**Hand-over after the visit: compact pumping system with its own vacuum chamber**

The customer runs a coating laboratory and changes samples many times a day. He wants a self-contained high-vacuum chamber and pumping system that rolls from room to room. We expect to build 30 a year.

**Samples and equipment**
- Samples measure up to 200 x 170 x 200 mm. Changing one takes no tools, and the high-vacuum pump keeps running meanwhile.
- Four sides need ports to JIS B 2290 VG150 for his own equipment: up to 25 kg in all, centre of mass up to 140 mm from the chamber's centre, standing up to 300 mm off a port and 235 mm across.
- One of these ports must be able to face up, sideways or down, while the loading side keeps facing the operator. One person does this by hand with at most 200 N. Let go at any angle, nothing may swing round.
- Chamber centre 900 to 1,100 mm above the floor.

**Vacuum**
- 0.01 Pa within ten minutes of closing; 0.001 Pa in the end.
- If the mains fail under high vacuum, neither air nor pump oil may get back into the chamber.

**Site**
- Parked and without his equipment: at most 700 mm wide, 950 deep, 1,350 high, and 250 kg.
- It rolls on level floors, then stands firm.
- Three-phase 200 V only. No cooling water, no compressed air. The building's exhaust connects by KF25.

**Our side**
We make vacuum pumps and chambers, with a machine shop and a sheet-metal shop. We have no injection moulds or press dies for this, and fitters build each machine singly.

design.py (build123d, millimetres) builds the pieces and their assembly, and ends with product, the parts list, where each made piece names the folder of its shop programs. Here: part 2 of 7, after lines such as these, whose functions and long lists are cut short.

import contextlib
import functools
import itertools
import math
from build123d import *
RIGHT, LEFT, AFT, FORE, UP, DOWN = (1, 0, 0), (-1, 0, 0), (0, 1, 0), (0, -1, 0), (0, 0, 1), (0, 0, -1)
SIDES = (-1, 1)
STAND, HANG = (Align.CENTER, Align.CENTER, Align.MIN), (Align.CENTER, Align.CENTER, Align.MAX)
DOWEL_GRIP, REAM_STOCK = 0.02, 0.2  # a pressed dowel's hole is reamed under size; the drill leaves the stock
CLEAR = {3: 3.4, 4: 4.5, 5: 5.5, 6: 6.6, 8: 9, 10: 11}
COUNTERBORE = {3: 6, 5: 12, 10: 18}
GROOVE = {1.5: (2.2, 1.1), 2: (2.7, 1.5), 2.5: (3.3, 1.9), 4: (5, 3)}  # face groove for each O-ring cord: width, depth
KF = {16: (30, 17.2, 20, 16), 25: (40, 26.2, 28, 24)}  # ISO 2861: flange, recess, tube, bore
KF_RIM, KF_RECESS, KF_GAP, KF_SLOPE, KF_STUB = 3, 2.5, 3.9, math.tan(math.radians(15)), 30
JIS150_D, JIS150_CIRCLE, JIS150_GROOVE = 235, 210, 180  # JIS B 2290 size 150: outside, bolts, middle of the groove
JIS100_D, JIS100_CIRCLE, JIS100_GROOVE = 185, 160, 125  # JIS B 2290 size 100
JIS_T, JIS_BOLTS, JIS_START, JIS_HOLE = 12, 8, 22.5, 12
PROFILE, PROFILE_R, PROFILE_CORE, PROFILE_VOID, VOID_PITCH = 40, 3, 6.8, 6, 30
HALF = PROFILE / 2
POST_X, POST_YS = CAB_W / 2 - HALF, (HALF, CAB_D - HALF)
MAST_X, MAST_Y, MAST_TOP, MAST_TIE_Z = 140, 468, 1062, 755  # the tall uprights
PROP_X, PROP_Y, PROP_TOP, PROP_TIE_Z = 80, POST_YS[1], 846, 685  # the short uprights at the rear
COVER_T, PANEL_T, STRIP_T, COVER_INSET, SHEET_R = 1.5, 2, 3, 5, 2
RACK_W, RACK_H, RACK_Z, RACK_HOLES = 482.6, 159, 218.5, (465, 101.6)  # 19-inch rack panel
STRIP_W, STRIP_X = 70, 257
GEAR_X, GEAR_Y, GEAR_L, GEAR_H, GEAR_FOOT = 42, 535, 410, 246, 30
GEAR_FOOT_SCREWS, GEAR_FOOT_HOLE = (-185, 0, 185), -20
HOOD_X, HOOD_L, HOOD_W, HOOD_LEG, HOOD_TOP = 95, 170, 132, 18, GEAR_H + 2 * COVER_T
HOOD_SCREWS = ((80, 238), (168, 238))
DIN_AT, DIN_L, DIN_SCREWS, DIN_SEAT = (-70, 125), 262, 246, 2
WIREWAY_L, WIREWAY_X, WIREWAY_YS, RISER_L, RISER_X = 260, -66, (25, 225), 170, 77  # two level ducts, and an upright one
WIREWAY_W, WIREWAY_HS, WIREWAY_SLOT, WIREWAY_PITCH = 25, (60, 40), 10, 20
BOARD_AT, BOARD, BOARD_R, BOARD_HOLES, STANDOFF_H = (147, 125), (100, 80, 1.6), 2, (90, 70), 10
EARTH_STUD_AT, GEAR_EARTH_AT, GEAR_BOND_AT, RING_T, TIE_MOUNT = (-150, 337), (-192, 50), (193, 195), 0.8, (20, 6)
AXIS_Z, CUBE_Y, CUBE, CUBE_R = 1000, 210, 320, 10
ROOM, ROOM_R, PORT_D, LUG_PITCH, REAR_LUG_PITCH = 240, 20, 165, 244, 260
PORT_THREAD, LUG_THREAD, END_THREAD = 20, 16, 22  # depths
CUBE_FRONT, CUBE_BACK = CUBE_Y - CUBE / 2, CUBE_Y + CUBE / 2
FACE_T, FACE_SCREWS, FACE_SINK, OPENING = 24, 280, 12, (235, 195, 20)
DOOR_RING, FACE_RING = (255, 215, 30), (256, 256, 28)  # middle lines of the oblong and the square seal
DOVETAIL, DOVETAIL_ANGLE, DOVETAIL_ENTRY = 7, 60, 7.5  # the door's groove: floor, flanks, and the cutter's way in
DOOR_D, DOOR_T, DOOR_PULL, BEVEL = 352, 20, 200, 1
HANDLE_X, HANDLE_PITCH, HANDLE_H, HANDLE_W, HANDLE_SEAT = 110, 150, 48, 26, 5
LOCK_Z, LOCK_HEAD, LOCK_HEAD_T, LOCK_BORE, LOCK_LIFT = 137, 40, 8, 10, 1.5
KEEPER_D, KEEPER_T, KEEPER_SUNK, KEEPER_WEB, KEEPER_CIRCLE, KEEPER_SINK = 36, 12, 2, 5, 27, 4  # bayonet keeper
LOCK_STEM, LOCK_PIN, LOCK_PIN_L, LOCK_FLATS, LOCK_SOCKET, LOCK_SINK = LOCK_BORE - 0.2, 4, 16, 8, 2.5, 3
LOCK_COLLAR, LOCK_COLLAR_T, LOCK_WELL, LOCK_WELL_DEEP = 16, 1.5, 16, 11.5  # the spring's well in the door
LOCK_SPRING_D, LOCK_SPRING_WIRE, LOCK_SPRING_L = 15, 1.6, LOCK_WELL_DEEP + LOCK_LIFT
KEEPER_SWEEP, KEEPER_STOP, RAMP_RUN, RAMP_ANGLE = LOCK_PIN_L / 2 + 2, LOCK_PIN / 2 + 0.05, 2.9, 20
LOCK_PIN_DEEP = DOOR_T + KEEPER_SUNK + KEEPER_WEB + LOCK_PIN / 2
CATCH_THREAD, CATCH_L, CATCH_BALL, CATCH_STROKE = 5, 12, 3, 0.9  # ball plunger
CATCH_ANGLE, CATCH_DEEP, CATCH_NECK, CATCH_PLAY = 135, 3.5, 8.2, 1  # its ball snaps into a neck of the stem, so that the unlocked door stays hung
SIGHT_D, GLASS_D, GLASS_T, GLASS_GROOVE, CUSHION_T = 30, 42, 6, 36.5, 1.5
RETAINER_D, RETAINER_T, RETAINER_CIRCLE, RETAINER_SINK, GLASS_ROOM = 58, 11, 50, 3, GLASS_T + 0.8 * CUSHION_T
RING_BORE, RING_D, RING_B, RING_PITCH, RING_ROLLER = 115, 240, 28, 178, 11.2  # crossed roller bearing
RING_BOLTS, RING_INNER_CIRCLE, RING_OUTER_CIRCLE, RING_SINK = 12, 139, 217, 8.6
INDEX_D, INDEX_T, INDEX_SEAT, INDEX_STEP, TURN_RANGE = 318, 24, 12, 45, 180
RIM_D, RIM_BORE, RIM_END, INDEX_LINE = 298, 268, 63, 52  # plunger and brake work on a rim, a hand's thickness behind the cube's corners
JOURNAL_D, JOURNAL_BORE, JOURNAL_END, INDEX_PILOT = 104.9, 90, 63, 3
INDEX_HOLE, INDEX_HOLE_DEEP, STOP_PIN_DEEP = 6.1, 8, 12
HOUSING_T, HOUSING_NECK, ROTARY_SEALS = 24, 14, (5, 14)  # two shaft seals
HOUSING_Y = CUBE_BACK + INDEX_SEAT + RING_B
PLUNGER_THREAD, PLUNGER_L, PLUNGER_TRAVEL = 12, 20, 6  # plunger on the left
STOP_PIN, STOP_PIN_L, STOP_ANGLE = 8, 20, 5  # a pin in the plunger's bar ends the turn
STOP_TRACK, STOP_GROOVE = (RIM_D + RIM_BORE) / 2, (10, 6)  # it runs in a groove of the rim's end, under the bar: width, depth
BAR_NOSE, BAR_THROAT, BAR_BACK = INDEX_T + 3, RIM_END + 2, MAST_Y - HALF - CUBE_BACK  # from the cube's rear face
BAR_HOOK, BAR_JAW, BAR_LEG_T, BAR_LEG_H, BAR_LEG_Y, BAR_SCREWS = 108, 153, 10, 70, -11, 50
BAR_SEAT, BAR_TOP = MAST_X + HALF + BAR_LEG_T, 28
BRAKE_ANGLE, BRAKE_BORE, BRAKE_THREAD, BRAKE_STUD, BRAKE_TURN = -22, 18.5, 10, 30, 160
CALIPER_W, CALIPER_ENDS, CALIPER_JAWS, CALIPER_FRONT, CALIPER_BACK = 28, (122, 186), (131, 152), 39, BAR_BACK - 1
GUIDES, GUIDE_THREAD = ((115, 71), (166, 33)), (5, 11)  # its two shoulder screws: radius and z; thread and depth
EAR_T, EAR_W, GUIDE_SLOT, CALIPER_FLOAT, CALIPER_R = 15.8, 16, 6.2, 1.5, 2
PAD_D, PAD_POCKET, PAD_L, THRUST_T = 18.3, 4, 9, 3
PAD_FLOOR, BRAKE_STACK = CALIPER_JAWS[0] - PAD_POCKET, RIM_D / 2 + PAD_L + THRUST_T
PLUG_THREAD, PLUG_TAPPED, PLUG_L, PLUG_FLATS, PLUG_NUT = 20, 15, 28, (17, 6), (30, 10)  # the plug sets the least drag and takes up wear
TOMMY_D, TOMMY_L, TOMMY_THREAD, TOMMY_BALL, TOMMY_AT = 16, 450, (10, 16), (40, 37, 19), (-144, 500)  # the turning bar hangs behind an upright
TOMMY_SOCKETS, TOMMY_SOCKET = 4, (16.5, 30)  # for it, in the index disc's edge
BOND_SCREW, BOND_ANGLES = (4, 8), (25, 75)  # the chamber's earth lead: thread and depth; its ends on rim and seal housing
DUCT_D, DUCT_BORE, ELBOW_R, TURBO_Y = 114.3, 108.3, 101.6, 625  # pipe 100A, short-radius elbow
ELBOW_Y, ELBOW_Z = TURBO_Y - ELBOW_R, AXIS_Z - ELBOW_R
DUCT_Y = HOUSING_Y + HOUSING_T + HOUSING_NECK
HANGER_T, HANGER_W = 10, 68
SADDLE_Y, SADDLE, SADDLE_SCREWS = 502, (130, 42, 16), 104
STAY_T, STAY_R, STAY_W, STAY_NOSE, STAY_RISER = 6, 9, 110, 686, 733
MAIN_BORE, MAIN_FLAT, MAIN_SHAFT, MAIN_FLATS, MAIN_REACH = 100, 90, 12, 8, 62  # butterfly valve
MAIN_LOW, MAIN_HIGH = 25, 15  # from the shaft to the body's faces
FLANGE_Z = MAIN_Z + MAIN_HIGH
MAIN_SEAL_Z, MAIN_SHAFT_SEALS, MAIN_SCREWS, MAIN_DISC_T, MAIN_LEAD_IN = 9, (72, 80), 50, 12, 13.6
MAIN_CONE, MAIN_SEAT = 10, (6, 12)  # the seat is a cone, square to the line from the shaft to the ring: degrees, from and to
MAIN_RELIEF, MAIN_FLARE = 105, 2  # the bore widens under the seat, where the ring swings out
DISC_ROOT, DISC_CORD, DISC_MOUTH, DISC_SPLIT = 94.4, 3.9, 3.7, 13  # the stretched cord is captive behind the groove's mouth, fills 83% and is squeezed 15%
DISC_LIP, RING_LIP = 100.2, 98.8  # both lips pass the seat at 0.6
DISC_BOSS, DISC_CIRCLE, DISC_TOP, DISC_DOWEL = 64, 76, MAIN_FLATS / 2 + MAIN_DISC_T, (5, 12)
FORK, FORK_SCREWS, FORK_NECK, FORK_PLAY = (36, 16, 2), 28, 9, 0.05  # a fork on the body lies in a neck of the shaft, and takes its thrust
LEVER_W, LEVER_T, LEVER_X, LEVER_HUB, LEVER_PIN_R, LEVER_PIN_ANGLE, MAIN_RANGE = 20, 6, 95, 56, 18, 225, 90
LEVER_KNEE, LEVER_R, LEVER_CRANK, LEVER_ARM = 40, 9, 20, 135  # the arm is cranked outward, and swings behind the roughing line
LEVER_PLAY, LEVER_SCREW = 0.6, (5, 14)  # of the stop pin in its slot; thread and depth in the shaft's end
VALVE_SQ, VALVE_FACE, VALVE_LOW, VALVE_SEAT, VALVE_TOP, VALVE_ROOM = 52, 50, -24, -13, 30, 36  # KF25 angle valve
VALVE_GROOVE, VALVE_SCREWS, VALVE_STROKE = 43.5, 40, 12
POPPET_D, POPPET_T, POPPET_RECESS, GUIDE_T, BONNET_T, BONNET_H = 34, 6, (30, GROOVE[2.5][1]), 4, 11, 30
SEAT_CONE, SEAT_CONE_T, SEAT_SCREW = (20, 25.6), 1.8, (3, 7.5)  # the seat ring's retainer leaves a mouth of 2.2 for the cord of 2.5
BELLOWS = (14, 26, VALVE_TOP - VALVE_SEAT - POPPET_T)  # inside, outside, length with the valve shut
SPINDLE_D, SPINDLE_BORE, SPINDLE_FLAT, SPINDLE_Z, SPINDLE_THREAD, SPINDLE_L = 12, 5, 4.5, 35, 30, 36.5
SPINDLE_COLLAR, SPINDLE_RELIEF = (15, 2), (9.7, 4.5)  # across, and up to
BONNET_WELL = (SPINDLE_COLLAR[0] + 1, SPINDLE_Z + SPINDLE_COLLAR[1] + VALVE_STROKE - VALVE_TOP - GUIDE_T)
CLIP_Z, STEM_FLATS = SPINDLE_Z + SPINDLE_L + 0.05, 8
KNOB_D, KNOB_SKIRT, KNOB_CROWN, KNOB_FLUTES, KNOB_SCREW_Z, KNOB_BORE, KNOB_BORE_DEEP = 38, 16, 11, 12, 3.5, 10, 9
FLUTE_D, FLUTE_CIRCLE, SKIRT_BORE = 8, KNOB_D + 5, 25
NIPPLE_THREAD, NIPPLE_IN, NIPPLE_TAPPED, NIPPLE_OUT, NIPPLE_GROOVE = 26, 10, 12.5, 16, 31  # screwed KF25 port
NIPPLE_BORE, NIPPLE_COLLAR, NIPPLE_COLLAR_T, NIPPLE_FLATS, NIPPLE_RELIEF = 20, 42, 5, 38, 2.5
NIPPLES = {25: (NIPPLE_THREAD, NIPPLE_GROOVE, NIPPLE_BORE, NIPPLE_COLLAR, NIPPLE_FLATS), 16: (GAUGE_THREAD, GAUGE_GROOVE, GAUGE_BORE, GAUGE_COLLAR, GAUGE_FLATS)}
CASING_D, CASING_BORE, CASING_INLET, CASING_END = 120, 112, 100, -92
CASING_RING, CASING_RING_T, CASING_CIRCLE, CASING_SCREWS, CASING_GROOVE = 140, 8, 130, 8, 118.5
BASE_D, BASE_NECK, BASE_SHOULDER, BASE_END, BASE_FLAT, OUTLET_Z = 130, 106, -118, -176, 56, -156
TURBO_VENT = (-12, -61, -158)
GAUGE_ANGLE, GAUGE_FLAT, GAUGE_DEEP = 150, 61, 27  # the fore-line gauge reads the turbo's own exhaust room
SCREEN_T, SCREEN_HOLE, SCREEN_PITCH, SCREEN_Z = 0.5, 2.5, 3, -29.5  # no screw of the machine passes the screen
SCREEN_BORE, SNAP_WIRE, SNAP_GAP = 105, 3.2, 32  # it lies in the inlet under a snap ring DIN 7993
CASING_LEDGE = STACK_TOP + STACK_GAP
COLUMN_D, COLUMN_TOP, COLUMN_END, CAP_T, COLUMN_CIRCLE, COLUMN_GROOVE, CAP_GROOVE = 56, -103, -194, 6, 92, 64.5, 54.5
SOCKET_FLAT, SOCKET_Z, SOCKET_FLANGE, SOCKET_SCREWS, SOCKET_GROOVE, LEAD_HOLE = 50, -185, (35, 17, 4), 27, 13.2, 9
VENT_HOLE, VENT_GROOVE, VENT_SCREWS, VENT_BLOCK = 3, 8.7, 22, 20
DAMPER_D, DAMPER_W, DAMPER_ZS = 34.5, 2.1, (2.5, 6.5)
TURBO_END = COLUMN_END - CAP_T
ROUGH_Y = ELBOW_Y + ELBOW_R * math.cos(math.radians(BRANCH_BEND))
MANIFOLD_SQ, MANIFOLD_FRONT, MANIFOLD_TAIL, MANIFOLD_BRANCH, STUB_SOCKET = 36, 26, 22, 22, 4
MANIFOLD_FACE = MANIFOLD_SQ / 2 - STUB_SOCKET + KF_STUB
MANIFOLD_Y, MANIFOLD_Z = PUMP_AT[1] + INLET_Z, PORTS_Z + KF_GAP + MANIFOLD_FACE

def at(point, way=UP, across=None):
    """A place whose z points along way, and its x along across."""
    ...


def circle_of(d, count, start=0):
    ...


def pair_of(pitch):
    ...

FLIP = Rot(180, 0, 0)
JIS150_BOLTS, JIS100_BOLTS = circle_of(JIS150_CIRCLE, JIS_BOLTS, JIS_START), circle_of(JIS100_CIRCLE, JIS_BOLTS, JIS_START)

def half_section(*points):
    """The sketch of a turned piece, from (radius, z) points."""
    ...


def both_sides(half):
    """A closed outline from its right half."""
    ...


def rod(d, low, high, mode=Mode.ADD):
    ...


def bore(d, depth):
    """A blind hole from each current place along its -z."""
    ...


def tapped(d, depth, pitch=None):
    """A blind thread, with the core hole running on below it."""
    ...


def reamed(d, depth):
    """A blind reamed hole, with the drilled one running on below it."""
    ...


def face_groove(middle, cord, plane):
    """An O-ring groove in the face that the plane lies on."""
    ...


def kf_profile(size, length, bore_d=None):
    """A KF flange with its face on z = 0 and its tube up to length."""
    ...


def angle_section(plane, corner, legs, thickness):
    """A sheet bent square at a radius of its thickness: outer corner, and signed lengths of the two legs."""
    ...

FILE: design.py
def make_rack_strip():
    with BuildPart() as strip:
        with BuildSketch():
            RectangleRounded(STRIP_W, RACK_H, SHEET_R)
            with GridLocations(0, RACK_HOLES[1], 1, 2):
                with Locations((POST_X - STRIP_X, 0)):
                    Circle(CLEAR[4] / 2, mode=Mode.SUBTRACT)
                with Locations((RACK_HOLES[0] / 2 - STRIP_X, 0)):
                    Circle(5 / 2, mode=Mode.SUBTRACT)
        extrude(amount=-STRIP_T)
    return strip.part


WIREWAYS = (("Lower", Pos(WIREWAY_X, WIREWAY_YS[0]), WIREWAY_L, WIREWAY_HS[0]), ("Upper", Pos(WIREWAY_X, WIREWAY_YS[1]), WIREWAY_L, WIREWAY_HS[1]),
            ("Upright", at((RISER_X, DIN_AT[1], 0), UP, AFT), RISER_L, WIREWAY_HS[1]))


def make_gear_plate():
    """The gear stands on the face z = 0; the foot lies on the tray at y = 0, behind the plate, where no duct hides its screws."""
    with BuildPart() as plate:
        extrude(angle_section(Plane.YZ, (0, 0), (GEAR_H, -GEAR_FOOT), PANEL_T), amount=GEAR_L / 2, both=True)
        with Locations(*[at((x, PANEL_T, GEAR_FOOT_HOLE), AFT) for x in GEAR_FOOT_SCREWS]):
            bore(CLEAR[4], PANEL_T)
        with Locations(DIN_AT), Locations(*pair_of(DIN_SCREWS)):
            bore(4, PANEL_T)
        for _, place, length, _ in WIREWAYS:
            with Locations(place), Locations(*pair_of(length / 2)):
                bore(4, PANEL_T)
        with Locations(BOARD_AT), GridLocations(*BOARD_HOLES, 2, 2):
            bore(3, PANEL_T)
        with Locations(GEAR_EARTH_AT, GEAR_BOND_AT, *HOOD_SCREWS):
            bore(4, PANEL_T)
    return plate.part


def make_gear_hood():
    """Hangs on the back of the gear plate, and keeps hands and what falls through the deck's opening off terminals and board."""
    with BuildPart() as hood:
        extrude(angle_section(Plane.YZ.offset(HOOD_X), (HOOD_TOP, 0), (-HOOD_LEG, HOOD_W), COVER_T), amount=HOOD_L / 2, both=True)
        with Locations(*HOOD_SCREWS):
            Hole(CLEAR[4] / 2)
    return hood.part


def make_relay_board():
    with BuildPart() as board:
        with BuildSketch():
            RectangleRounded(*BOARD[:2], BOARD_R)
            with GridLocations(*BOARD_HOLES, 2, 2):
                Circle(3.2 / 2, mode=Mode.SUBTRACT)
        extrude(amount=BOARD[2])
    return board.part


# ================================================================ chamber: z points to the door, y up
PORT_FACES = [Rot(0, 0, turn) * at((CUBE / 2, 0, 0), RIGHT) for turn in (0, 90, 180, 270)]
LOCK_PLACES = [Pos(0, side * LOCK_Z) for side in (1, -1)]
KEEPER_SCREWS = pair_of(KEEPER_CIRCLE)  # side by side, so that their holes stay clear of the rear seal's groove
DOVETAIL_MOUTH = Pos(0, -DOOR_RING[1] / 2)
CATCH_MOUTH = Rot(0, 0, CATCH_ANGLE) * at((KEEPER_D / 2, 0, -CATCH_DEEP), RIGHT)
CATCH_HOLE_L, CATCH_Z = (KEEPER_D - LOCK_BORE) / 2, -DOOR_T - KEEPER_SUNK - CATCH_DEEP
CATCH_FLOOR = (CATCH_Z - CATCH_PLAY - 0.7, CATCH_Z + 0.7)  # of the stem's neck, between flanks of 45 degrees


def make_chamber_body():
    wall = (CUBE - ROOM) / 2
    with BuildPart() as body:
        with BuildSketch():
            RectangleRounded(CUBE, CUBE, CUBE_R)
        extrude(amount=CUBE / 2, both=True)
        with BuildSketch(Plane.XY.offset(CUBE / 2)):
            RectangleRounded(ROOM, ROOM, ROOM_R)
        extrude(amount=-ROOM, mode=Mode.SUBTRACT)
        for face in PORT_FACES:  # JIS B 2290 VG150
            face_groove(JIS150_GROOVE, 4, Plane(face))
        with Locations(*PORT_FACES):
            bore(PORT_D, wall + 1)  # the inner edges stay square
            with Locations(*JIS150_BOLTS):
                tapped(10, PORT_THREAD)
            with GridLocations(LUG_PITCH, LUG_PITCH, 2, 2):
                tapped(8, LUG_THREAD)  # for brackets and lifting eyes
        rear = Pos(0, 0, -CUBE / 2) * FLIP
        face_groove(JIS150_GROOVE, 4, Plane(rear))
        with Locations(rear):
            bore(PORT_D, CUBE - ROOM)
            with PolarLocations(RING_OUTER_CIRCLE / 2, RING_BOLTS):
                tapped(8, END_THREAD)
            with GridLocations(REAR_LUG_PITCH, REAR_LUG_PITCH, 2, 2):
                tapped(8, LUG_THREAD)
        with Locations((0, 0, CUBE / 2)), GridLocations(FACE_SCREWS, FACE_SCREWS, 2, 2):
            tapped(10, END_THREAD)
    return body.part


def make_front_plate():
    width, depth = GROOVE[4]
    lip = DOVETAIL / 2 - depth / math.tan(math.radians(DOVETAIL_ANGLE))
    with BuildPart() as plate:
        with BuildSketch():
            RectangleRounded(CUBE, CUBE, CUBE_R)
            RectangleRounded(*OPENING, mode=Mode.SUBTRACT)
        extrude(amount=-FACE_T)
        chamfer([edge for face in plate.faces().filter_by(Plane.XY) for edge in face.outer_wire().edges()], BEVEL)
        with BuildSketch(Plane.XY.offset(-FACE_T)):
            wide, high, r = FACE_RING
            RectangleRounded(wide + width, high + width, r + width / 2)
            RectangleRounded(wide - width, high - width, r - width / 2, mode=Mode.SUBTRACT)
        extrude(amount=depth, mode=Mode.SUBTRACT)
        with BuildSketch(mode=Mode.PRIVATE) as track:
            RectangleRounded(*DOOR_RING)
        with BuildSketch(Plane(DOVETAIL_MOUTH * at((0, 0, 0), RIGHT))):  # a dovetail keeps the ring in when the door is off
            Polygon(*both_sides([(DOVETAIL / 2, -depth), (lip, 0)]), align=None)
        sweep(path=track.face().outer_wire(), mode=Mode.SUBTRACT)
        with Locations(DOVETAIL_MOUTH):
            bore(DOVETAIL_ENTRY, depth)
        with GridLocations(FACE_SCREWS, FACE_SCREWS, 2, 2):
            CounterBoreHole(CLEAR[10] / 2, COUNTERBORE[10] / 2, FACE_SINK)
        with Locations(*LOCK_PLACES):
            bore(KEEPER_D, KEEPER_SUNK + KEEPER_T)
            with Locations((0, 0, -KEEPER_SUNK - KEEPER_T)), Locations(*KEEPER_SCREWS):
                tapped(3, 6)
    return plate.part


def make_port_blank():
    with BuildPart() as blank:  # JIS B 2290 VF150
        rod(JIS150_D, 0, JIS_T)
        chamfer(blank.edges().filter_by(GeomType.CIRCLE), 1)
        with Locations(*JIS150_BOLTS):
            Hole(JIS_HOLE / 2)
    return blank.part


def make_door():
    with BuildPart() as door:
        with BuildSketch():
            Circle(DOOR_D / 2)
            Rectangle(CUBE, CUBE, mode=Mode.INTERSECT)
        extrude(amount=-DOOR_T)
        chamfer(door.edges().group_by(Axis.Z)[-1], BEVEL)
        Hole(SIGHT_D / 2)
        face_groove(GLASS_GROOVE, 2.5, Plane.XY)
        with PolarLocations(RETAINER_CIRCLE / 2, 4, 45):
            tapped(3, 10)
        with GridLocations(2 * HANDLE_X, HANDLE_PITCH, 2, 2):
            tapped(6, 13)
        with Locations(*LOCK_PLACES):
            CounterBoreHole(LOCK_BORE / 2, LOCK_WELL / 2, LOCK_WELL_DEEP)
    return door.part


def make_lock_stem():
    """Stem of a captive quarter-turn lock; z = 0 is the door's face, and its collar lies behind the door."""
    stem, collar, tip, top = LOCK_STEM / 2, -DOOR_T - 0.05, -LOCK_PIN_DEEP - 4.5, LOCK_LIFT + LOCK_SOCKET
    neck, flank, (low, high) = CATCH_NECK / 2, (LOCK_STEM - CATCH_NECK) / 2, CATCH_FLOOR
    with BuildPart() as lock:
        revolve(half_section((0, tip), (stem - 1, tip), (stem, tip + 2), (stem, low - flank), (neck, low), (neck, high), (stem, high + flank),
                             (stem, top), (0, top)), Axis.Z)
        rod(LOCK_COLLAR, collar - LOCK_COLLAR_T, collar)
        with Locations((0, 0, LOCK_LIFT - 0.2)), GridLocations(0, 2 * LOCK_FLATS, 1, 2):
            Box(LOCK_STEM, LOCK_FLATS, LOCK_HEAD_T, align=STAND, mode=Mode.SUBTRACT)
        with Locations((0, 0, top)):
            tapped(5, 10)
        with Locations(at((0, 0, -LOCK_PIN_DEEP), RIGHT)):
            Cylinder((LOCK_PIN - DOWEL_GRIP) / 2, LOCK_PIN_L, mode=Mode.SUBTRACT)
    return lock.part


def make_lock_spring():
    """Holds the door on its ring until the air's pressure takes over."""
    return make_ring(LOCK_SPRING_D - 2 * LOCK_SPRING_WIRE, LOCK_SPRING_D, LOCK_SPRING_L)


def make_lock_knob():
    with BuildPart() as knob:
        rod(LOCK_HEAD, 0, LOCK_HEAD_T)
        chamfer(knob.edges().group_by(Axis.Z)[-1], 1.5)
        with Locations((0, 0, LOCK_HEAD_T)):
            CounterBoreHole(CLEAR[5] / 2, COUNTERBORE[5] / 2, LOCK_SINK)
        with BuildSketch():
            RectangleRounded(LOCK_BORE, LOCK_FLATS + 0.05, 2.1)
        extrude(amount=LOCK_SOCKET, mode=Mode.SUBTRACT)
    return knob.part


def make_lock_keeper():
    """The lock's pin passes the upright slot, climbs two ramps and turns a quarter behind the web, between two stop faces."""
    stop, crest, rise = KEEPER_STOP, KEEPER_STOP + RAMP_RUN, RAMP_RUN * math.tan(math.radians(RAMP_ANGLE))
    with BuildPart() as keeper:
        rod(KEEPER_D - 0.1, -KEEPER_T, 0)
        with BuildSketch(Plane.XY.offset(-KEEPER_T)) as recess:
            Circle(KEEPER_SWEEP)
            with PolarLocations(0, 2), Locations((stop, -stop)):
                Rectangle(KEEPER_SWEEP, KEEPER_SWEEP, align=(Align.MIN, Align.MAX), mode=Mode.SUBTRACT)
            fillet([v for v in recess.vertices() if abs(abs(v.Y) - stop) < 0.01 and abs(v.X) > crest], 1.6)
        extrude(amount=KEEPER_T - KEEPER_WEB, mode=Mode.SUBTRACT)
        with BuildPart(mode=Mode.SUBTRACT):
            with BuildSketch(Plane.XZ, Plane.XZ.rotated((0, 0, 180))):
                Polygon((stop, -KEEPER_WEB), (crest, -KEEPER_WEB), (stop, rise - KEEPER_WEB), align=None)
            extrude(amount=-KEEPER_SWEEP)
            rod(2 * KEEPER_SWEEP, -KEEPER_T, 0, Mode.INTERSECT)
        with BuildSketch():
            SlotCenterToCenter(2 * KEEPER_SWEEP, 2 * stop, rotation=90)
            Circle(LOCK_BORE / 2)
        extrude(amount=-KEEPER_T, mode=Mode.SUBTRACT)
        with Locations(*KEEPER_SCREWS):
            CounterBoreHole(CLEAR[3] / 2, COUNTERBORE[3] / 2, KEEPER_SINK)
        with Locations(CATCH_MOUTH):
            bore(CATCH_THREAD, KEEPER_D / 2)
    return keeper.part


def make_viewport_glass():
    with BuildPart() as glass:
        rod(GLASS_D, 0, GLASS_T)
    return glass.part


def make_viewport_cushion():
    return make_ring(SIGHT_D + 1, GLASS_D, CUSHION_T)


def make_viewport_retainer():
    with BuildPart() as retainer:
        rod(RETAINER_D, 0, RETAINER_T)
        Hole(SIGHT_D / 2)
        chamfer(retainer.edges().group_by(Axis.Z)[-1].sort_by(SortBy.RADIUS)[0], 2)
        rod(GLASS_D + 0.4, 0, GLASS_ROOM, Mode.SUBTRACT)
        with Locations((0, 0, RETAINER_T)), PolarLocations(RETAINER_CIRCLE / 2, 4, 45):
            CounterBoreHole(CLEAR[3] / 2, COUNTERBORE[3] / 2, RETAINER_SINK)
    return retainer.part


# ================================================================ rotation unit and duct: z points to the rear, x to the left
def on_index_rim(angle, radius=RIM_D / 2):
    return Rot(0, 0, angle) * at((radius, 0, INDEX_LINE), RIGHT)


def on_brake(radius):
    return on_index_rim(BRAKE_ANGLE, radius)


def inside_rim(d):
    """The radius at which a flat face of this diameter lies in the rim."""
    return math.sqrt(RIM_BORE ** 2 - d ** 2) / 2


STOP_PLACE = Rot(0, 0, STOP_ANGLE) * Pos(STOP_TRACK / 2, 0, BAR_BACK)
STOP_SLACK = math.degrees((STOP_GROOVE[0] - STOP_PIN - 0.1) / STOP_TRACK)  # the groove is wider than the pin, so its ends are drawn in
STOP_ENDS = (STOP_ANGLE - TURN_RANGE + STOP_SLACK, STOP_ANGLE - STOP_SLACK)
TOMMY_PLACES = [place * at((0, 0, INDEX_T / 2), RIGHT) for place in circle_of(INDEX_D, TOMMY_SOCKETS, 45)]
CALIPER = Rot(0, 0, BRAKE_ANGLE)
GUIDE_PLACES = [at((radius, CALIPER_W / 2, z), FORE) for radius, z in GUIDES]  # the pads' drag lies on the line between the two
INDEX_PLACES = [on_index_rim(-angle) for angle in range(0, TURN_RANGE + 1, INDEX_STEP)]
RIM_BOND = on_index_rim(BOND_ANGLES[0])
HOUSING_BOND = Pos(0, 0, CUBE_BACK - HOUSING_Y) * on_index_rim(BOND_ANGLES[1], JIS100_D / 2)
RIM_T = (RIM_D - RIM_BORE) / 2
BAR_FIXINGS = [at((MAST_X + HALF, BAR_LEG_Y + side * BAR_SCREWS / 2, BAR_BACK + HALF), RIGHT) for side in SIDES]


def stop_groove():
    """Its ends meet the pin at the ends of the turn."""
    with BuildSketch(Plane.XY.offset(RIM_END)) as groove:
        with BuildLine(mode=Mode.PRIVATE):
            track = CenterArc((0, 0), STOP_TRACK / 2, STOP_ENDS[0], STOP_ENDS[1] - STOP_ENDS[0])
        SlotArc(track, STOP_GROOVE[0])
    return groove.sketch


def make_index_disc():
    """Turns with the chamber, in whose rear port a pilot centres it; its hollow journal runs in the two seals of the duct."""
    clear, journal, seat, land, pilot = JOURNAL_BORE / 2, JOURNAL_D / 2, RING_D / 2 + 0.03, RING_PITCH / 2 + 6, PORT_D / 2 - 0.05
    with BuildPart() as disc:
        revolve(half_section((clear, -INDEX_PILOT), (pilot - 1, -INDEX_PILOT), (pilot, 1 - INDEX_PILOT), (pilot, 0), (INDEX_D / 2, 0), (INDEX_D / 2, INDEX_T),
                             (RIM_D / 2, INDEX_T), (RIM_D / 2, RIM_END), (RIM_BORE / 2, RIM_END), (RIM_BORE / 2, INDEX_T),
                             (seat + 1, INDEX_T), (seat, INDEX_T - 1), (seat, INDEX_SEAT), (land, INDEX_SEAT), (land, INDEX_SEAT - 1),
                             (journal, INDEX_SEAT - 1), (journal, JOURNAL_END - 3), (journal - 1, JOURNAL_END), (clear, JOURNAL_END)), Axis.Z)
        chamfer(disc.edges().filter_by(GeomType.CIRCLE).group_by(SortBy.RADIUS)[-1], 1)
        with PolarLocations(RING_OUTER_CIRCLE / 2, RING_BOLTS):
            Hole(CLEAR[8] / 2)
        with Locations(*INDEX_PLACES):
            bore(INDEX_HOLE, INDEX_HOLE_DEEP)
        extrude(stop_groove(), amount=STOP_GROOVE[1], dir=DOWN, mode=Mode.SUBTRACT)
        with Locations(*TOMMY_PLACES):
            bore(*TOMMY_SOCKET)
        with Locations(RIM_BOND):
            bore(BOND_SCREW[0], RIM_T + 1)
    return disc.part


def make_seal_housing():
    clear, spigot, land = JOURNAL_D / 2 + 0.15, RING_BORE / 2 - 0.02, RING_PITCH / 2 - 6
    end = HOUSING_T + HOUSING_NECK
    with BuildPart() as housing:
        revolve(half_section((clear, -9), (clear + 1, -10), (spigot - 1, -10), (spigot, -9), (spigot, 0), (land, 0), (land, 1), (JIS100_D / 2, 1),
                             (JIS100_D / 2, HOUSING_T), (DUCT_D / 2, HOUSING_T), (DUCT_D / 2, end), (DUCT_BORE / 2, end),
                             (DUCT_BORE / 2, HOUSING_T), (clear, HOUSING_T)), Axis.Z)
        for z in ROTARY_SEALS:
            rod(JOURNAL_D + 5.2, z - 2.1, z + 2.1, Mode.SUBTRACT)
        with PolarLocations(RING_INNER_CIRCLE / 2, RING_BOLTS):
            Hole(CLEAR[8] / 2)
        with Locations(HOUSING_BOND):
            tapped(*BOND_SCREW)
    return housing.part


def make_duct_tube():
    return make_ring(DUCT_BORE, DUCT_D, ELBOW_Y - DUCT_Y)


def make_duct_flange():
    with BuildPart() as flange:  # JIS B 2290 VF100, with a weld neck
        rod(JIS100_D, 0, JIS_T)
        rod(DUCT_D, JIS_T, ELBOW_Z - FLANGE_Z)
        Hole(DUCT_BORE / 2)
        with Locations(*JIS100_BOLTS):
            Hole(JIS_HOLE / 2)
    return flange.part


def make_duct_saddle():
    width, height, thickness = SADDLE
    with BuildPart() as saddle:
        Box(width, thickness, height, align=HANG)
        with Locations(at((0, 0, AXIS_Z - MAST_TOP), AFT)):
            Cylinder(DUCT_D / 2, thickness, mode=Mode.SUBTRACT)
        with Locations(*pair_of(SADDLE_SCREWS)):
            tapped(8, 15)
    return saddle.part


def make_hanger_plate():
    """Lies across the tall uprights, and carries the duct with the overhung chamber: 3.2 kN with the full payload."""
    with BuildPart() as plate:
        with BuildSketch(), Locations((0, HANGER_W / 2 - HALF)):
            RectangleRounded(2 * MAST_X + PROFILE, HANGER_W, 4)
        extrude(amount=HANGER_T)
        with Locations(*pair_of(2 * MAST_X), *[Pos(0, SADDLE_Y - MAST_Y) * place for place in pair_of(SADDLE_SCREWS)]):
            Hole(CLEAR[8] / 2)
        with Locations((TOMMY_AT[0], TOMMY_AT[1] - MAST_Y)):
            Hole(TOMMY_SOCKET[0] / 2)
    return plate.part


STAY_BOLTS = JIS100_BOLTS[1:3]


def make_duct_stay():
    """Joggled from the rear uprights up to the two rear bolts of the duct's flange."""
    rise, nose, riser = FLANGE_Z + JIS_T - PROP_TOP, STAY_NOSE - PROP_Y, STAY_RISER - PROP_Y
    with BuildPart() as stay:
        with BuildSketch(Plane.YZ) as side:
            Polygon((HALF, 0), (HALF, STAY_T), (riser + STAY_T, STAY_T), (riser + STAY_T, rise + STAY_T), (nose, rise + STAY_T), (nose, rise),
                    (riser, rise), (riser, 0), align=None)
            for corner, radius in (((riser + STAY_T, STAY_T), STAY_R), ((riser, rise), STAY_R),
                                   ((riser, 0), STAY_R + STAY_T), ((riser + STAY_T, rise + STAY_T), STAY_R + STAY_T)):
                fillet(side.vertices().sort_by_distance(corner)[0], radius)
        extrude(amount=STAY_W / 2, both=True)
        with BuildSketch():
            RectangleRounded(2 * PROP_X + PROFILE, PROFILE, 4)
        extrude(amount=STAY_T)
        with Locations(*pair_of(2 * PROP_X)):
            Hole(CLEAR[8] / 2)
        with Locations((0, TURBO_Y - PROP_Y)), Locations(*STAY_BOLTS):
            Hole(CLEAR[10] / 2)
    return stay.part


def bar_plan():
    span = 4 * BAR_SEAT
    with BuildSketch(Plane.XY.offset(BAR_NOSE)) as plan:
        with Locations((BAR_SEAT, BAR_TOP)):
            Rectangle(span, span, align=Align.MAX)
        with Locations(CALIPER * Pos(BAR_HOOK, CALIPER_W / 2)):
            Rectangle(span, span, align=Align.MIN, mode=Mode.INTERSECT)
        fillet(plan.vertices(), 3)
    return plan.sketch


def make_plunger_bar():
    """Sits on the left upright and reaches behind the index disc's rim; it carries the plunger, the stop pin and the brake's caliper."""
    with BuildPart() as bar:
        extrude(bar_plan(), amount=BAR_BACK - BAR_NOSE)
        rod(2 * BAR_JAW, 0, BAR_THROAT, Mode.SUBTRACT)
        with Locations((BAR_SEAT - BAR_LEG_T / 2, BAR_LEG_Y, BAR_BACK)):
            Box(BAR_LEG_T, BAR_LEG_H, PROFILE, align=STAND)
        with Locations(*BAR_FIXINGS):
            rod(CLEAR[6], 0, BAR_LEG_T, Mode.SUBTRACT)
        with Locations(on_index_rim(0, BAR_SEAT)):
            bore(PLUNGER_THREAD, PLUNGER_L)
        with Locations(STOP_PLACE):
            bore(STOP_PIN - DOWEL_GRIP, STOP_PIN_L)
        with Locations(CALIPER), Locations(*GUIDE_PLACES):
            tapped(*GUIDE_THREAD)
    return bar.part


def caliper_body():
    heel, mouth = CALIPER_ENDS
    with BuildSketch(Plane.XZ) as body, Locations((heel, CALIPER_FRONT)):
        RectangleRounded(mouth - heel, CALIPER_BACK - CALIPER_FRONT, CALIPER_R, align=Align.MIN)
    return body.sketch


def caliper_side():
    """The caliper with its two ears, before the throat is cut."""
    (heel, mouth), ((inner, _), (outer, _)), ear = CALIPER_ENDS, GUIDES, EAR_W / 2
    roots = ((heel, BAR_THROAT), (outer - ear, CALIPER_FRONT), (outer + ear, CALIPER_FRONT))
    outline = ((mouth, CALIPER_FRONT), (mouth, CALIPER_BACK), (inner - ear, CALIPER_BACK), (inner - ear, BAR_THROAT), roots[0], (heel, CALIPER_FRONT),
               roots[1], (outer - ear, BAR_NOSE), (outer + ear, BAR_NOSE), roots[2])
    with BuildSketch(Plane.XZ.offset(-CALIPER_W / 2)) as side:
        Polygon(*outline, align=None)
        for corner in outline:
            fillet(side.vertices().sort_by_distance(corner)[0], 6 if corner in roots else CALIPER_R)
    return side.sketch


def make_brake_caliper():
    """x runs along the radius, along which it slides on the end of the plunger's bar."""
    mouth, (inner, outer) = CALIPER_ENDS[1], CALIPER_JAWS
    with BuildPart() as caliper:
        extrude(caliper_body(), amount=CALIPER_W / 2, both=True)
        extrude(caliper_side(), amount=EAR_T, dir=FORE)
        with Locations((inner, 0, BAR_THROAT)):
            Box(outer - inner, CALIPER_W, BAR_THROAT, align=(Align.MIN, Align.CENTER, Align.MAX), mode=Mode.SUBTRACT)
        with BuildSketch(*GUIDE_PLACES):
            SlotCenterToCenter(2 * CALIPER_FLOAT, GUIDE_SLOT)
        extrude(amount=EAR_T, mode=Mode.SUBTRACT)
        with Locations(on_index_rim(0, mouth)):
            bore(BRAKE_BORE, mouth - PAD_FLOOR)
            bore(PLUG_THREAD, PLUG_TAPPED)
    return caliper.part


def make_outer_brake_pad():
    """z = 0 is its back; the face is hollowed to the outside of the rim."""
    with BuildPart() as pad:
        rod(PAD_D, 0, PAD_L + 1)
        with Locations(at((0, 0, PAD_L + RIM_D / 2), AFT)):
            Cylinder(RIM_D / 2, 2 * PAD_D, mode=Mode.SUBTRACT)
    return pad.part


def make_inner_brake_pad():
    """z = 0 is its back; the face is crowned to the inside of the rim."""
    with BuildPart() as pad:
        rod(PAD_D, 0, PAD_L)
        with Locations(at((0, 0, -PAD_FLOOR), AFT)):
            Cylinder(RIM_BORE / 2, 2 * PAD_D, mode=Mode.INTERSECT)
    return pad.part


def make_thrust_disc():
    with BuildPart() as disc:
        rod(PAD_D, 0, THRUST_T)
    return disc.part


def make_brake_plug():
    """The knob's stud runs through it; z = 0 is the end on which the springs rest when the knob is eased."""
    flats, high = PLUG_FLATS
    with BuildPart() as plug:
        rod(PLUG_THREAD, 0, PLUG_L)
        chamfer(plug.edges().filter_by(GeomType.CIRCLE), 1)
        Hole(BRAKE_THREAD / 2)
        with Locations((0, 0, PLUG_L)), GridLocations(0, 2 * flats, 1, 2):
            Box(PLUG_THREAD, flats, high, align=HANG, mode=Mode.SUBTRACT)
    return plug.part


def make_turning_bar():
    """Goes into a socket of the index disc: 177 N on its ball turn the full payload uphill against the eased brake. z = 0 is the ball's seat."""
    d, length = TOMMY_THREAD
    with BuildPart() as bar:
        rod(TOMMY_D, -TOMMY_L, 0)
        rod(d - 2.3, 0, NIPPLE_RELIEF)  # thread relief
        rod(d, NIPPLE_RELIEF, length)
        ends = bar.edges().group_by(Axis.Z)
        chamfer(ends[0] + ends[-1], 1)
    return bar.part


# ================================================================ butterfly main valve
MAIN_FACE = at((-MAIN_FLAT, 0, 0), LEFT)
LEVER_PIN = Rot(LEVER_PIN_ANGLE, 0, 0) * Pos(0, LEVER_PIN_R) * MAIN_FACE
LEVER_FOLD = Pos(LEVER_KNEE, 0, -LEVER_R) * Rot(0, LEVER_CRANK, 0) * Pos(0, 0, LEVER_R)  # where the arm leaves the bend
DISC_SCREWS, DISC_UNDERSIDE = circle_of(DISC_CIRCLE, 4, 45), Pos(0, 0, MAIN_FLATS / 2) * FLIP


def make_butterfly_body():
    rim, seat, relief, (low, high) = JIS100_D / 2, MAIN_BORE / 2, MAIN_RELIEF / 2, MAIN_SEAT
    with BuildPart() as body:  # JIS B 2290 size 100: grooved above, flat below
        revolve(half_section((relief, -MAIN_LOW), (rim, -MAIN_LOW), (rim, MAIN_HIGH), (seat, MAIN_HIGH), (seat, high),
                             (seat + (high - low) * math.tan(math.radians(MAIN_CONE)), low), (relief, MAIN_FLARE)), Axis.Z)
        chamfer(body.faces().filter_by(Plane.XY).edges(), 1)
        split(bisect_by=Plane(MAIN_FACE), keep=Keep.BOTTOM)
        face_groove(JIS100_GROOVE, 4, Plane.XY.offset(MAIN_HIGH))
        with Locations(*JIS100_BOLTS):
            Hole(10 / 2)
        with Locations(MAIN_FACE):
            reamed(MAIN_SHAFT, MAIN_FLAT + MAIN_REACH + 1)
            CounterSinkHole(MAIN_SHAFT / 2, MAIN_LEAD_IN / 2, MAIN_SHAFT, 60)  # the cone leads the shaft's rings in
            with Locations(*pair_of(FORK_SCREWS)):
                tapped(3, 7)
        with Locations(LEVER_PIN):
            reamed(STOP_PIN - DOWEL_GRIP, STOP_PIN_DEEP)
    return body.part

def make_butterfly_disc():
    """Sits on the shaft's flat, so that its ring runs all round clear of the shaft."""
    low, ledge = MAIN_FLATS / 2, MAIN_SEAL_Z - DISC_MOUTH / 2
    with BuildPart() as disc:
        rod(DISC_LIP, low, ledge)
        rod(DISC_ROOT, ledge, DISC_SPLIT)
        rod(DISC_BOSS - 0.1, DISC_SPLIT, DISC_TOP)
        with Locations(DISC_UNDERSIDE):
            reamed(DISC_DOWEL[0] - DOWEL_GRIP, DISC_DOWEL[1] / 2)
            with Locations(*pair_of(MAIN_SCREWS)):
                tapped(4, 7)
        with Locations((0, 0, DISC_SPLIT)), Locations(*DISC_SCREWS):
            tapped(3, 6)
    return disc.part


def make_disc_clamp_ring():
    """Its lip closes the disc's groove to a dovetail."""
    lip, edge = RING_LIP / 2, MAIN_SEAL_Z + DISC_MOUTH / 2
    with BuildPart() as ring:
        revolve(half_section((DISC_BOSS / 2, DISC_SPLIT), (DISC_ROOT / 2, DISC_SPLIT), (lip - 0.2, edge), (lip, edge), (lip, edge + 0.5),
                             (lip - 2, DISC_TOP), (DISC_BOSS / 2, DISC_TOP)), Axis.Z)
        with Locations(*DISC_SCREWS):
            Hole(CLEAR[3] / 2)
    return ring.part


def make_butterfly_shaft():
    """z runs from the valve's middle out to the lever; the flats face y. The disc's flat runs out at the tip, so that the shaft slides in under the disc."""
    end, span = LEVER_X + LEVER_T - 0.5, DISC_LIP + 1
    with BuildPart() as shaft:
        rod(MAIN_SHAFT - 0.06, -MAIN_REACH, end)
        chamfer(shaft.edges().group_by(Axis.Z)[0], 1)
        for z in MAIN_SHAFT_SEALS:
            add(Pos(0, 0, z - 1.4) * make_ring(8.8, MAIN_SHAFT, 2.8), mode=Mode.SUBTRACT)
        add(Pos(0, 0, MAIN_FLAT - FORK_PLAY) * make_ring(FORK_NECK, MAIN_SHAFT, FORK[2] + 2 * FORK_PLAY), mode=Mode.SUBTRACT)
        with Locations((0, -MAIN_FLATS)):
            Box(MAIN_SHAFT, MAIN_FLATS, MAIN_REACH, align=HANG, mode=Mode.SUBTRACT)
        with PolarLocations(0, 2), Locations((0, MAIN_FLATS)):
            Box(MAIN_SHAFT, MAIN_FLATS, span, mode=Mode.SUBTRACT)
            with Locations((0, 0, LEVER_X)):
                Box(MAIN_SHAFT, MAIN_FLATS, LEVER_T, align=STAND, mode=Mode.SUBTRACT)
        with Locations(*[at((0, 0, side * MAIN_SCREWS / 2), AFT) for side in SIDES]):
            Cylinder(CLEAR[4] / 2, MAIN_SHAFT, mode=Mode.SUBTRACT)
        with Locations(at((0, 0, 0), AFT)):
            Cylinder((DISC_DOWEL[0] - DOWEL_GRIP) / 2, MAIN_SHAFT, mode=Mode.SUBTRACT)
        with Locations((0, 0, end)):
            tapped(*LEVER_SCREW)
    return shaft.part


def make_thrust_fork():
    width, height, thickness = FORK
    with BuildPart() as fork:
        with BuildSketch() as plan:
            Rectangle(width, height)
            with Locations((0, height / 2)):
                SlotCenterToCenter(height, FORK_NECK + 0.4, rotation=90, mode=Mode.SUBTRACT)
            rows = plan.vertices().group_by(Axis.Y)
            fillet(rows[0] + rows[-1], SHEET_R)
            with Locations(*pair_of(FORK_SCREWS)):
                Circle(CLEAR[3] / 2, mode=Mode.SUBTRACT)
        extrude(amount=thickness)
    return fork.part


def lever_hub():
    """The arm points along x; it stands half the range above level when the valve is shut."""
    slack = math.degrees((LEVER_PLAY - 0.2) / LEVER_PIN_R)  # the pin has less play at the slot's ends than at its sides
    with BuildSketch() as hub:
        Circle(LEVER_HUB / 2)
        Rectangle(LEVER_KNEE, LEVER_W, align=(Align.MIN, Align.CENTER))
        with BuildLine(mode=Mode.PRIVATE):
            track = CenterArc((0, 0), LEVER_PIN_R, LEVER_PIN_ANGLE + (slack - MAIN_RANGE) / 2, MAIN_RANGE - slack)
        SlotArc(track, STOP_PIN + LEVER_PLAY, mode=Mode.SUBTRACT)  # its ends stop the valve open and shut
        with BuildSketch(mode=Mode.SUBTRACT):
            Circle(MAIN_SHAFT / 2 + 0.05)
            Rectangle(2 * MAIN_SHAFT, MAIN_FLATS + 0.1, -MAIN_RANGE / 2, mode=Mode.INTERSECT)
    return hub.sketch


def lever_arm():
    with BuildSketch() as arm:
        Rectangle(LEVER_ARM, LEVER_W, align=(Align.MIN, Align.CENTER))
        with Locations((LEVER_ARM, 0)):
            Circle(LEVER_W / 2)
            Circle(CLEAR[6] / 2, mode=Mode.SUBTRACT)
    return arm.sketch


def make_butterfly_lever():
    with BuildPart() as lever:
        extrude(lever_hub(), amount=LEVER_T)
        revolve(lever.faces().sort_by(Axis.X)[-1], Axis((LEVER_KNEE, 0, -LEVER_R), AFT), LEVER_CRANK)
        extrude(LEVER_FOLD * lever_arm(), amount=LEVER_T)
    return lever.part


# ================================================================ angle valve: the two ports' axes cross at the origin
VALVE_PORTS = [at((0, 0, -VALVE_FACE), DOWN), at((VALVE_FACE, 0, 0), RIGHT)]
POPPET_FLOOR = Pos(0, 0, VALVE_SEAT + POPPET_RECESS[1]) * FLIP


def make_valve_body():
    _, _, tube, clear = KF[25]
    with BuildPart() as body:
        with BuildSketch(Plane.XY.offset(VALVE_LOW)):
            RectangleRounded(VALVE_SQ, VALVE_SQ, 5)
        extrude(amount=VALVE_TOP - VALVE_LOW)
        face_groove(VALVE_GROOVE, 2.5, Plane.XY.offset(VALVE_TOP))
        with Locations((0, 0, VALVE_TOP)):
            bore(VALVE_ROOM, VALVE_TOP - VALVE_SEAT)
            with GridLocations(VALVE_SCREWS, VALVE_SCREWS, 2, 2):
                tapped(4, 12)
        with Locations(*VALVE_PORTS):
            bore(tube, KF_STUB)
            bore(clear, VALVE_FACE - 10)
    return body.part


def make_valve_poppet():
    back, shoulder, clip, pin = VALVE_SEAT + POPPET_T, VALVE_TOP - VALVE_STROKE - 0.5, CLIP_Z, SPINDLE_BORE / 2 - 0.05
    with BuildPart() as poppet:
        revolve(half_section((0, VALVE_SEAT), (POPPET_D / 2, VALVE_SEAT), (POPPET_D / 2, back), (6, back), (6, shoulder), (5, shoulder), (5, SPINDLE_Z),
                             (pin, SPINDLE_Z), (pin, clip), (2, clip), (2, clip + 0.75), (pin, clip + 0.75), (pin, clip + 2), (0, clip + 2)), Axis.Z)
        with Locations(Pos(0, 0, VALVE_SEAT) * FLIP):
            bore(*POPPET_RECESS)
        with Locations(POPPET_FLOOR):
            tapped(*SEAT_SCREW)
        with Locations((0, 0, shoulder)), GridLocations(0, 2 * STEM_FLATS, 1, 2):
            Box(12, STEM_FLATS, SPINDLE_Z - shoulder, align=STAND, mode=Mode.SUBTRACT)  # two flats keep twist off the bellows
    return poppet.part


def make_seat_retainer():
    """Its cone overhangs the seat ring, which so stays in when the valve is cracked against 1 bar."""
    foot, rim = (d / 2 for d in SEAT_CONE)
    with BuildPart() as retainer:
        revolve(half_section((0, 0), (foot, 0), (rim, SEAT_CONE_T - 0.3), (rim, SEAT_CONE_T), (0, SEAT_CONE_T)), Axis.Z)
        Hole(CLEAR[3] / 2)
    return retainer.part


def make_valve_bellows():
    return make_ring(*BELLOWS)


def make_valve_guide():
    with BuildPart() as guide:
        with BuildSketch():
            RectangleRounded(VALVE_SQ, VALVE_SQ, 5)
            RectangleRounded(10.4, STEM_FLATS + 0.2, 2.2, mode=Mode.SUBTRACT)
            with GridLocations(VALVE_SCREWS, VALVE_SCREWS, 2, 2):
                Circle(CLEAR[4] / 2, mode=Mode.SUBTRACT)
        extrude(amount=GUIDE_T)
    return guide.part


def make_valve_bonnet():
    with BuildPart() as bonnet:
        with BuildSketch():
            RectangleRounded(VALVE_SQ, VALVE_SQ, 5)
        extrude(amount=BONNET_T)
        rod(24, BONNET_T, BONNET_H)
        Hole(SPINDLE_D / 2)
        with Locations(FLIP):
            bore(*BONNET_WELL)
        with GridLocations(VALVE_SCREWS, VALVE_SCREWS, 2, 2):
            Hole(CLEAR[4] / 2)
    return bonnet.part


def make_valve_spindle():
    """Its end presses the poppet shut; wide open, its collar stops in the bonnet's well, so that the hand can't strip the poppet's clip."""
    with BuildPart() as spindle:
        rod(SPINDLE_COLLAR[0], 0, SPINDLE_COLLAR[1])
        rod(SPINDLE_RELIEF[0], SPINDLE_COLLAR[1], SPINDLE_RELIEF[1])
        rod(SPINDLE_D, SPINDLE_RELIEF[1], SPINDLE_THREAD)
        rod(KNOB_BORE - 0.04, SPINDLE_THREAD, SPINDLE_L)
        Hole(SPINDLE_BORE / 2)
        with Locations((SPINDLE_FLAT, 0, SPINDLE_THREAD + 1)):
            Box(2, KNOB_BORE, SPINDLE_L, align=(Align.MIN, Align.CENTER, Align.MIN), mode=Mode.SUBTRACT)  # flat for the set screw
    return spindle.part


def make_valve_knob():
    with BuildPart() as knob:
        rod(KNOB_D, -KNOB_SKIRT, KNOB_CROWN)
        chamfer(knob.edges().filter_by(GeomType.CIRCLE), 2)
        with PolarLocations(FLUTE_CIRCLE / 2, KNOB_FLUTES, 180 / KNOB_FLUTES):
            rod(FLUTE_D, -KNOB_SKIRT, KNOB_CROWN, Mode.SUBTRACT)
        rod(SKIRT_BORE, -KNOB_SKIRT, 0, Mode.SUBTRACT)
        rod(KNOB_BORE, 0, KNOB_BORE_DEEP, Mode.SUBTRACT)
        with Locations(at((KNOB_D / 2, 0, KNOB_SCREW_Z), RIGHT)):
            bore(4, KNOB_D / 2)
    return knob.part


# ================================================================ manifold and ports
MANIFOLD_PORTS = {"pump": (25, at((0, 0, -MANIFOLD_FACE), DOWN)),
                  "roughing": (25, at((0, ROUGH_Y - MANIFOLD_Y, MANIFOLD_FACE), UP, FORE)),
                  "backing": (25, at((MANIFOLD_FACE, TURBO_Y - MANIFOLD_Y, 0), RIGHT)),
                  "vent": (25, at((0, STUB_SOCKET - KF_STUB - MANIFOLD_FRONT, 0), FORE))}


def make_manifold():
    length = MANIFOLD_FRONT + TURBO_Y - MANIFOLD_Y + MANIFOLD_TAIL
    with BuildPart() as block:
        with Locations(at((0, -MANIFOLD_FRONT, 0), FORE)):
            Box(MANIFOLD_SQ, MANIFOLD_SQ, length, align=HANG)
            bore(KF[25][3], length - 10)
        for size, port in MANIFOLD_PORTS.values():
            with Locations(port):
                bore(KF[size][2], KF_STUB)
                bore(min(KF[size][3], MANIFOLD_BRANCH), MANIFOLD_FACE)
    return block.part


def screwed_port(size):
    """A KF flange on a thread of pitch 1.5; z = 0 is the face that seals on the pump."""
    screw, groove, clear, collar, flats = NIPPLES[size]
    with BuildPart() as nipple:
        revolve(half_section(*[(r, NIPPLE_OUT - z) for r, z in kf_profile(size, NIPPLE_OUT, 0)]), Axis.Z)
        with BuildSketch():
            Circle(collar / 2)
            Rectangle(collar, flats, mode=Mode.INTERSECT)
        extrude(amount=NIPPLE_COLLAR_T)
        rod(screw - 2.3, -NIPPLE_RELIEF, 0)
        rod(screw, -NIPPLE_IN, -NIPPLE_RELIEF)
        chamfer(nipple.edges().group_by(Axis.Z)[0], 1)
        Hole(clear / 2)
        face_groove(groove, 2, Plane(FLIP))
    return nipple.part


def make_port_nipple():
    return screwed_port(25)


def make_gauge_nipple():
    return screwed_port(16)


# ================================================================ turbo pump
TURBO_OUTLET, TURBO_VENT_PORT = at((BASE_FLAT, 0, OUTLET_Z), RIGHT), at(TURBO_VENT, FORE)
TURBO_SOCKET, TURBO_EARTH = at((-SOCKET_FLAT, 0, SOCKET_Z), LEFT), at((0, 0, TURBO_END), DOWN)
BASE_UNDERSIDE, COLUMN_SCREWS = Pos(0, 0, BASE_END) * FLIP, circle_of(COLUMN_CIRCLE, 4, 45)
VENT_FIXINGS = circle_of(VENT_SCREWS, 2, 90)
TURBO_GAUGE_PORT = Rot(0, 0, GAUGE_ANGLE) * at((GAUGE_FLAT, 0, OUTLET_Z), RIGHT)
SNAP_Z = SCREEN_Z + SCREEN_T


def damper_grooves(bearing_z):
    for z in DAMPER_ZS:
        rod(DAMPER_D, bearing_z + z - DAMPER_W / 2, bearing_z + z + DAMPER_W / 2, Mode.SUBTRACT)


def make_turbo_casing():
    ring = CASING_END + CASING_RING_T
    with BuildPart() as casing:  # inlet JIS B 2290 VG100
        revolve(half_section((SCREEN_BORE / 2, 0), (JIS100_D / 2, 0), (JIS100_D / 2, -JIS_T), (CASING_D / 2, -JIS_T), (CASING_D / 2, ring),
                             (CASING_RING / 2, ring), (CASING_RING / 2, CASING_END), (CASING_BORE / 2, CASING_END),
                             (CASING_BORE / 2, CASING_LEDGE), (CASING_INLET / 2, CASING_LEDGE), (CASING_INLET / 2, SCREEN_Z), (SCREEN_BORE / 2, SCREEN_Z)), Axis.Z)
        rod(SCREEN_BORE + SNAP_WIRE, SNAP_Z, SNAP_Z + SNAP_WIRE + 0.1, Mode.SUBTRACT)
        face_groove(JIS100_GROOVE, 4, Plane.XY)
        with Locations(*JIS100_BOLTS):
            bore(JIS_HOLE, JIS_T)
        with Locations((0, 0, ring)), PolarLocations(CASING_CIRCLE / 2, CASING_SCREWS):
            bore(CLEAR[4], CASING_RING_T)
    return casing.part
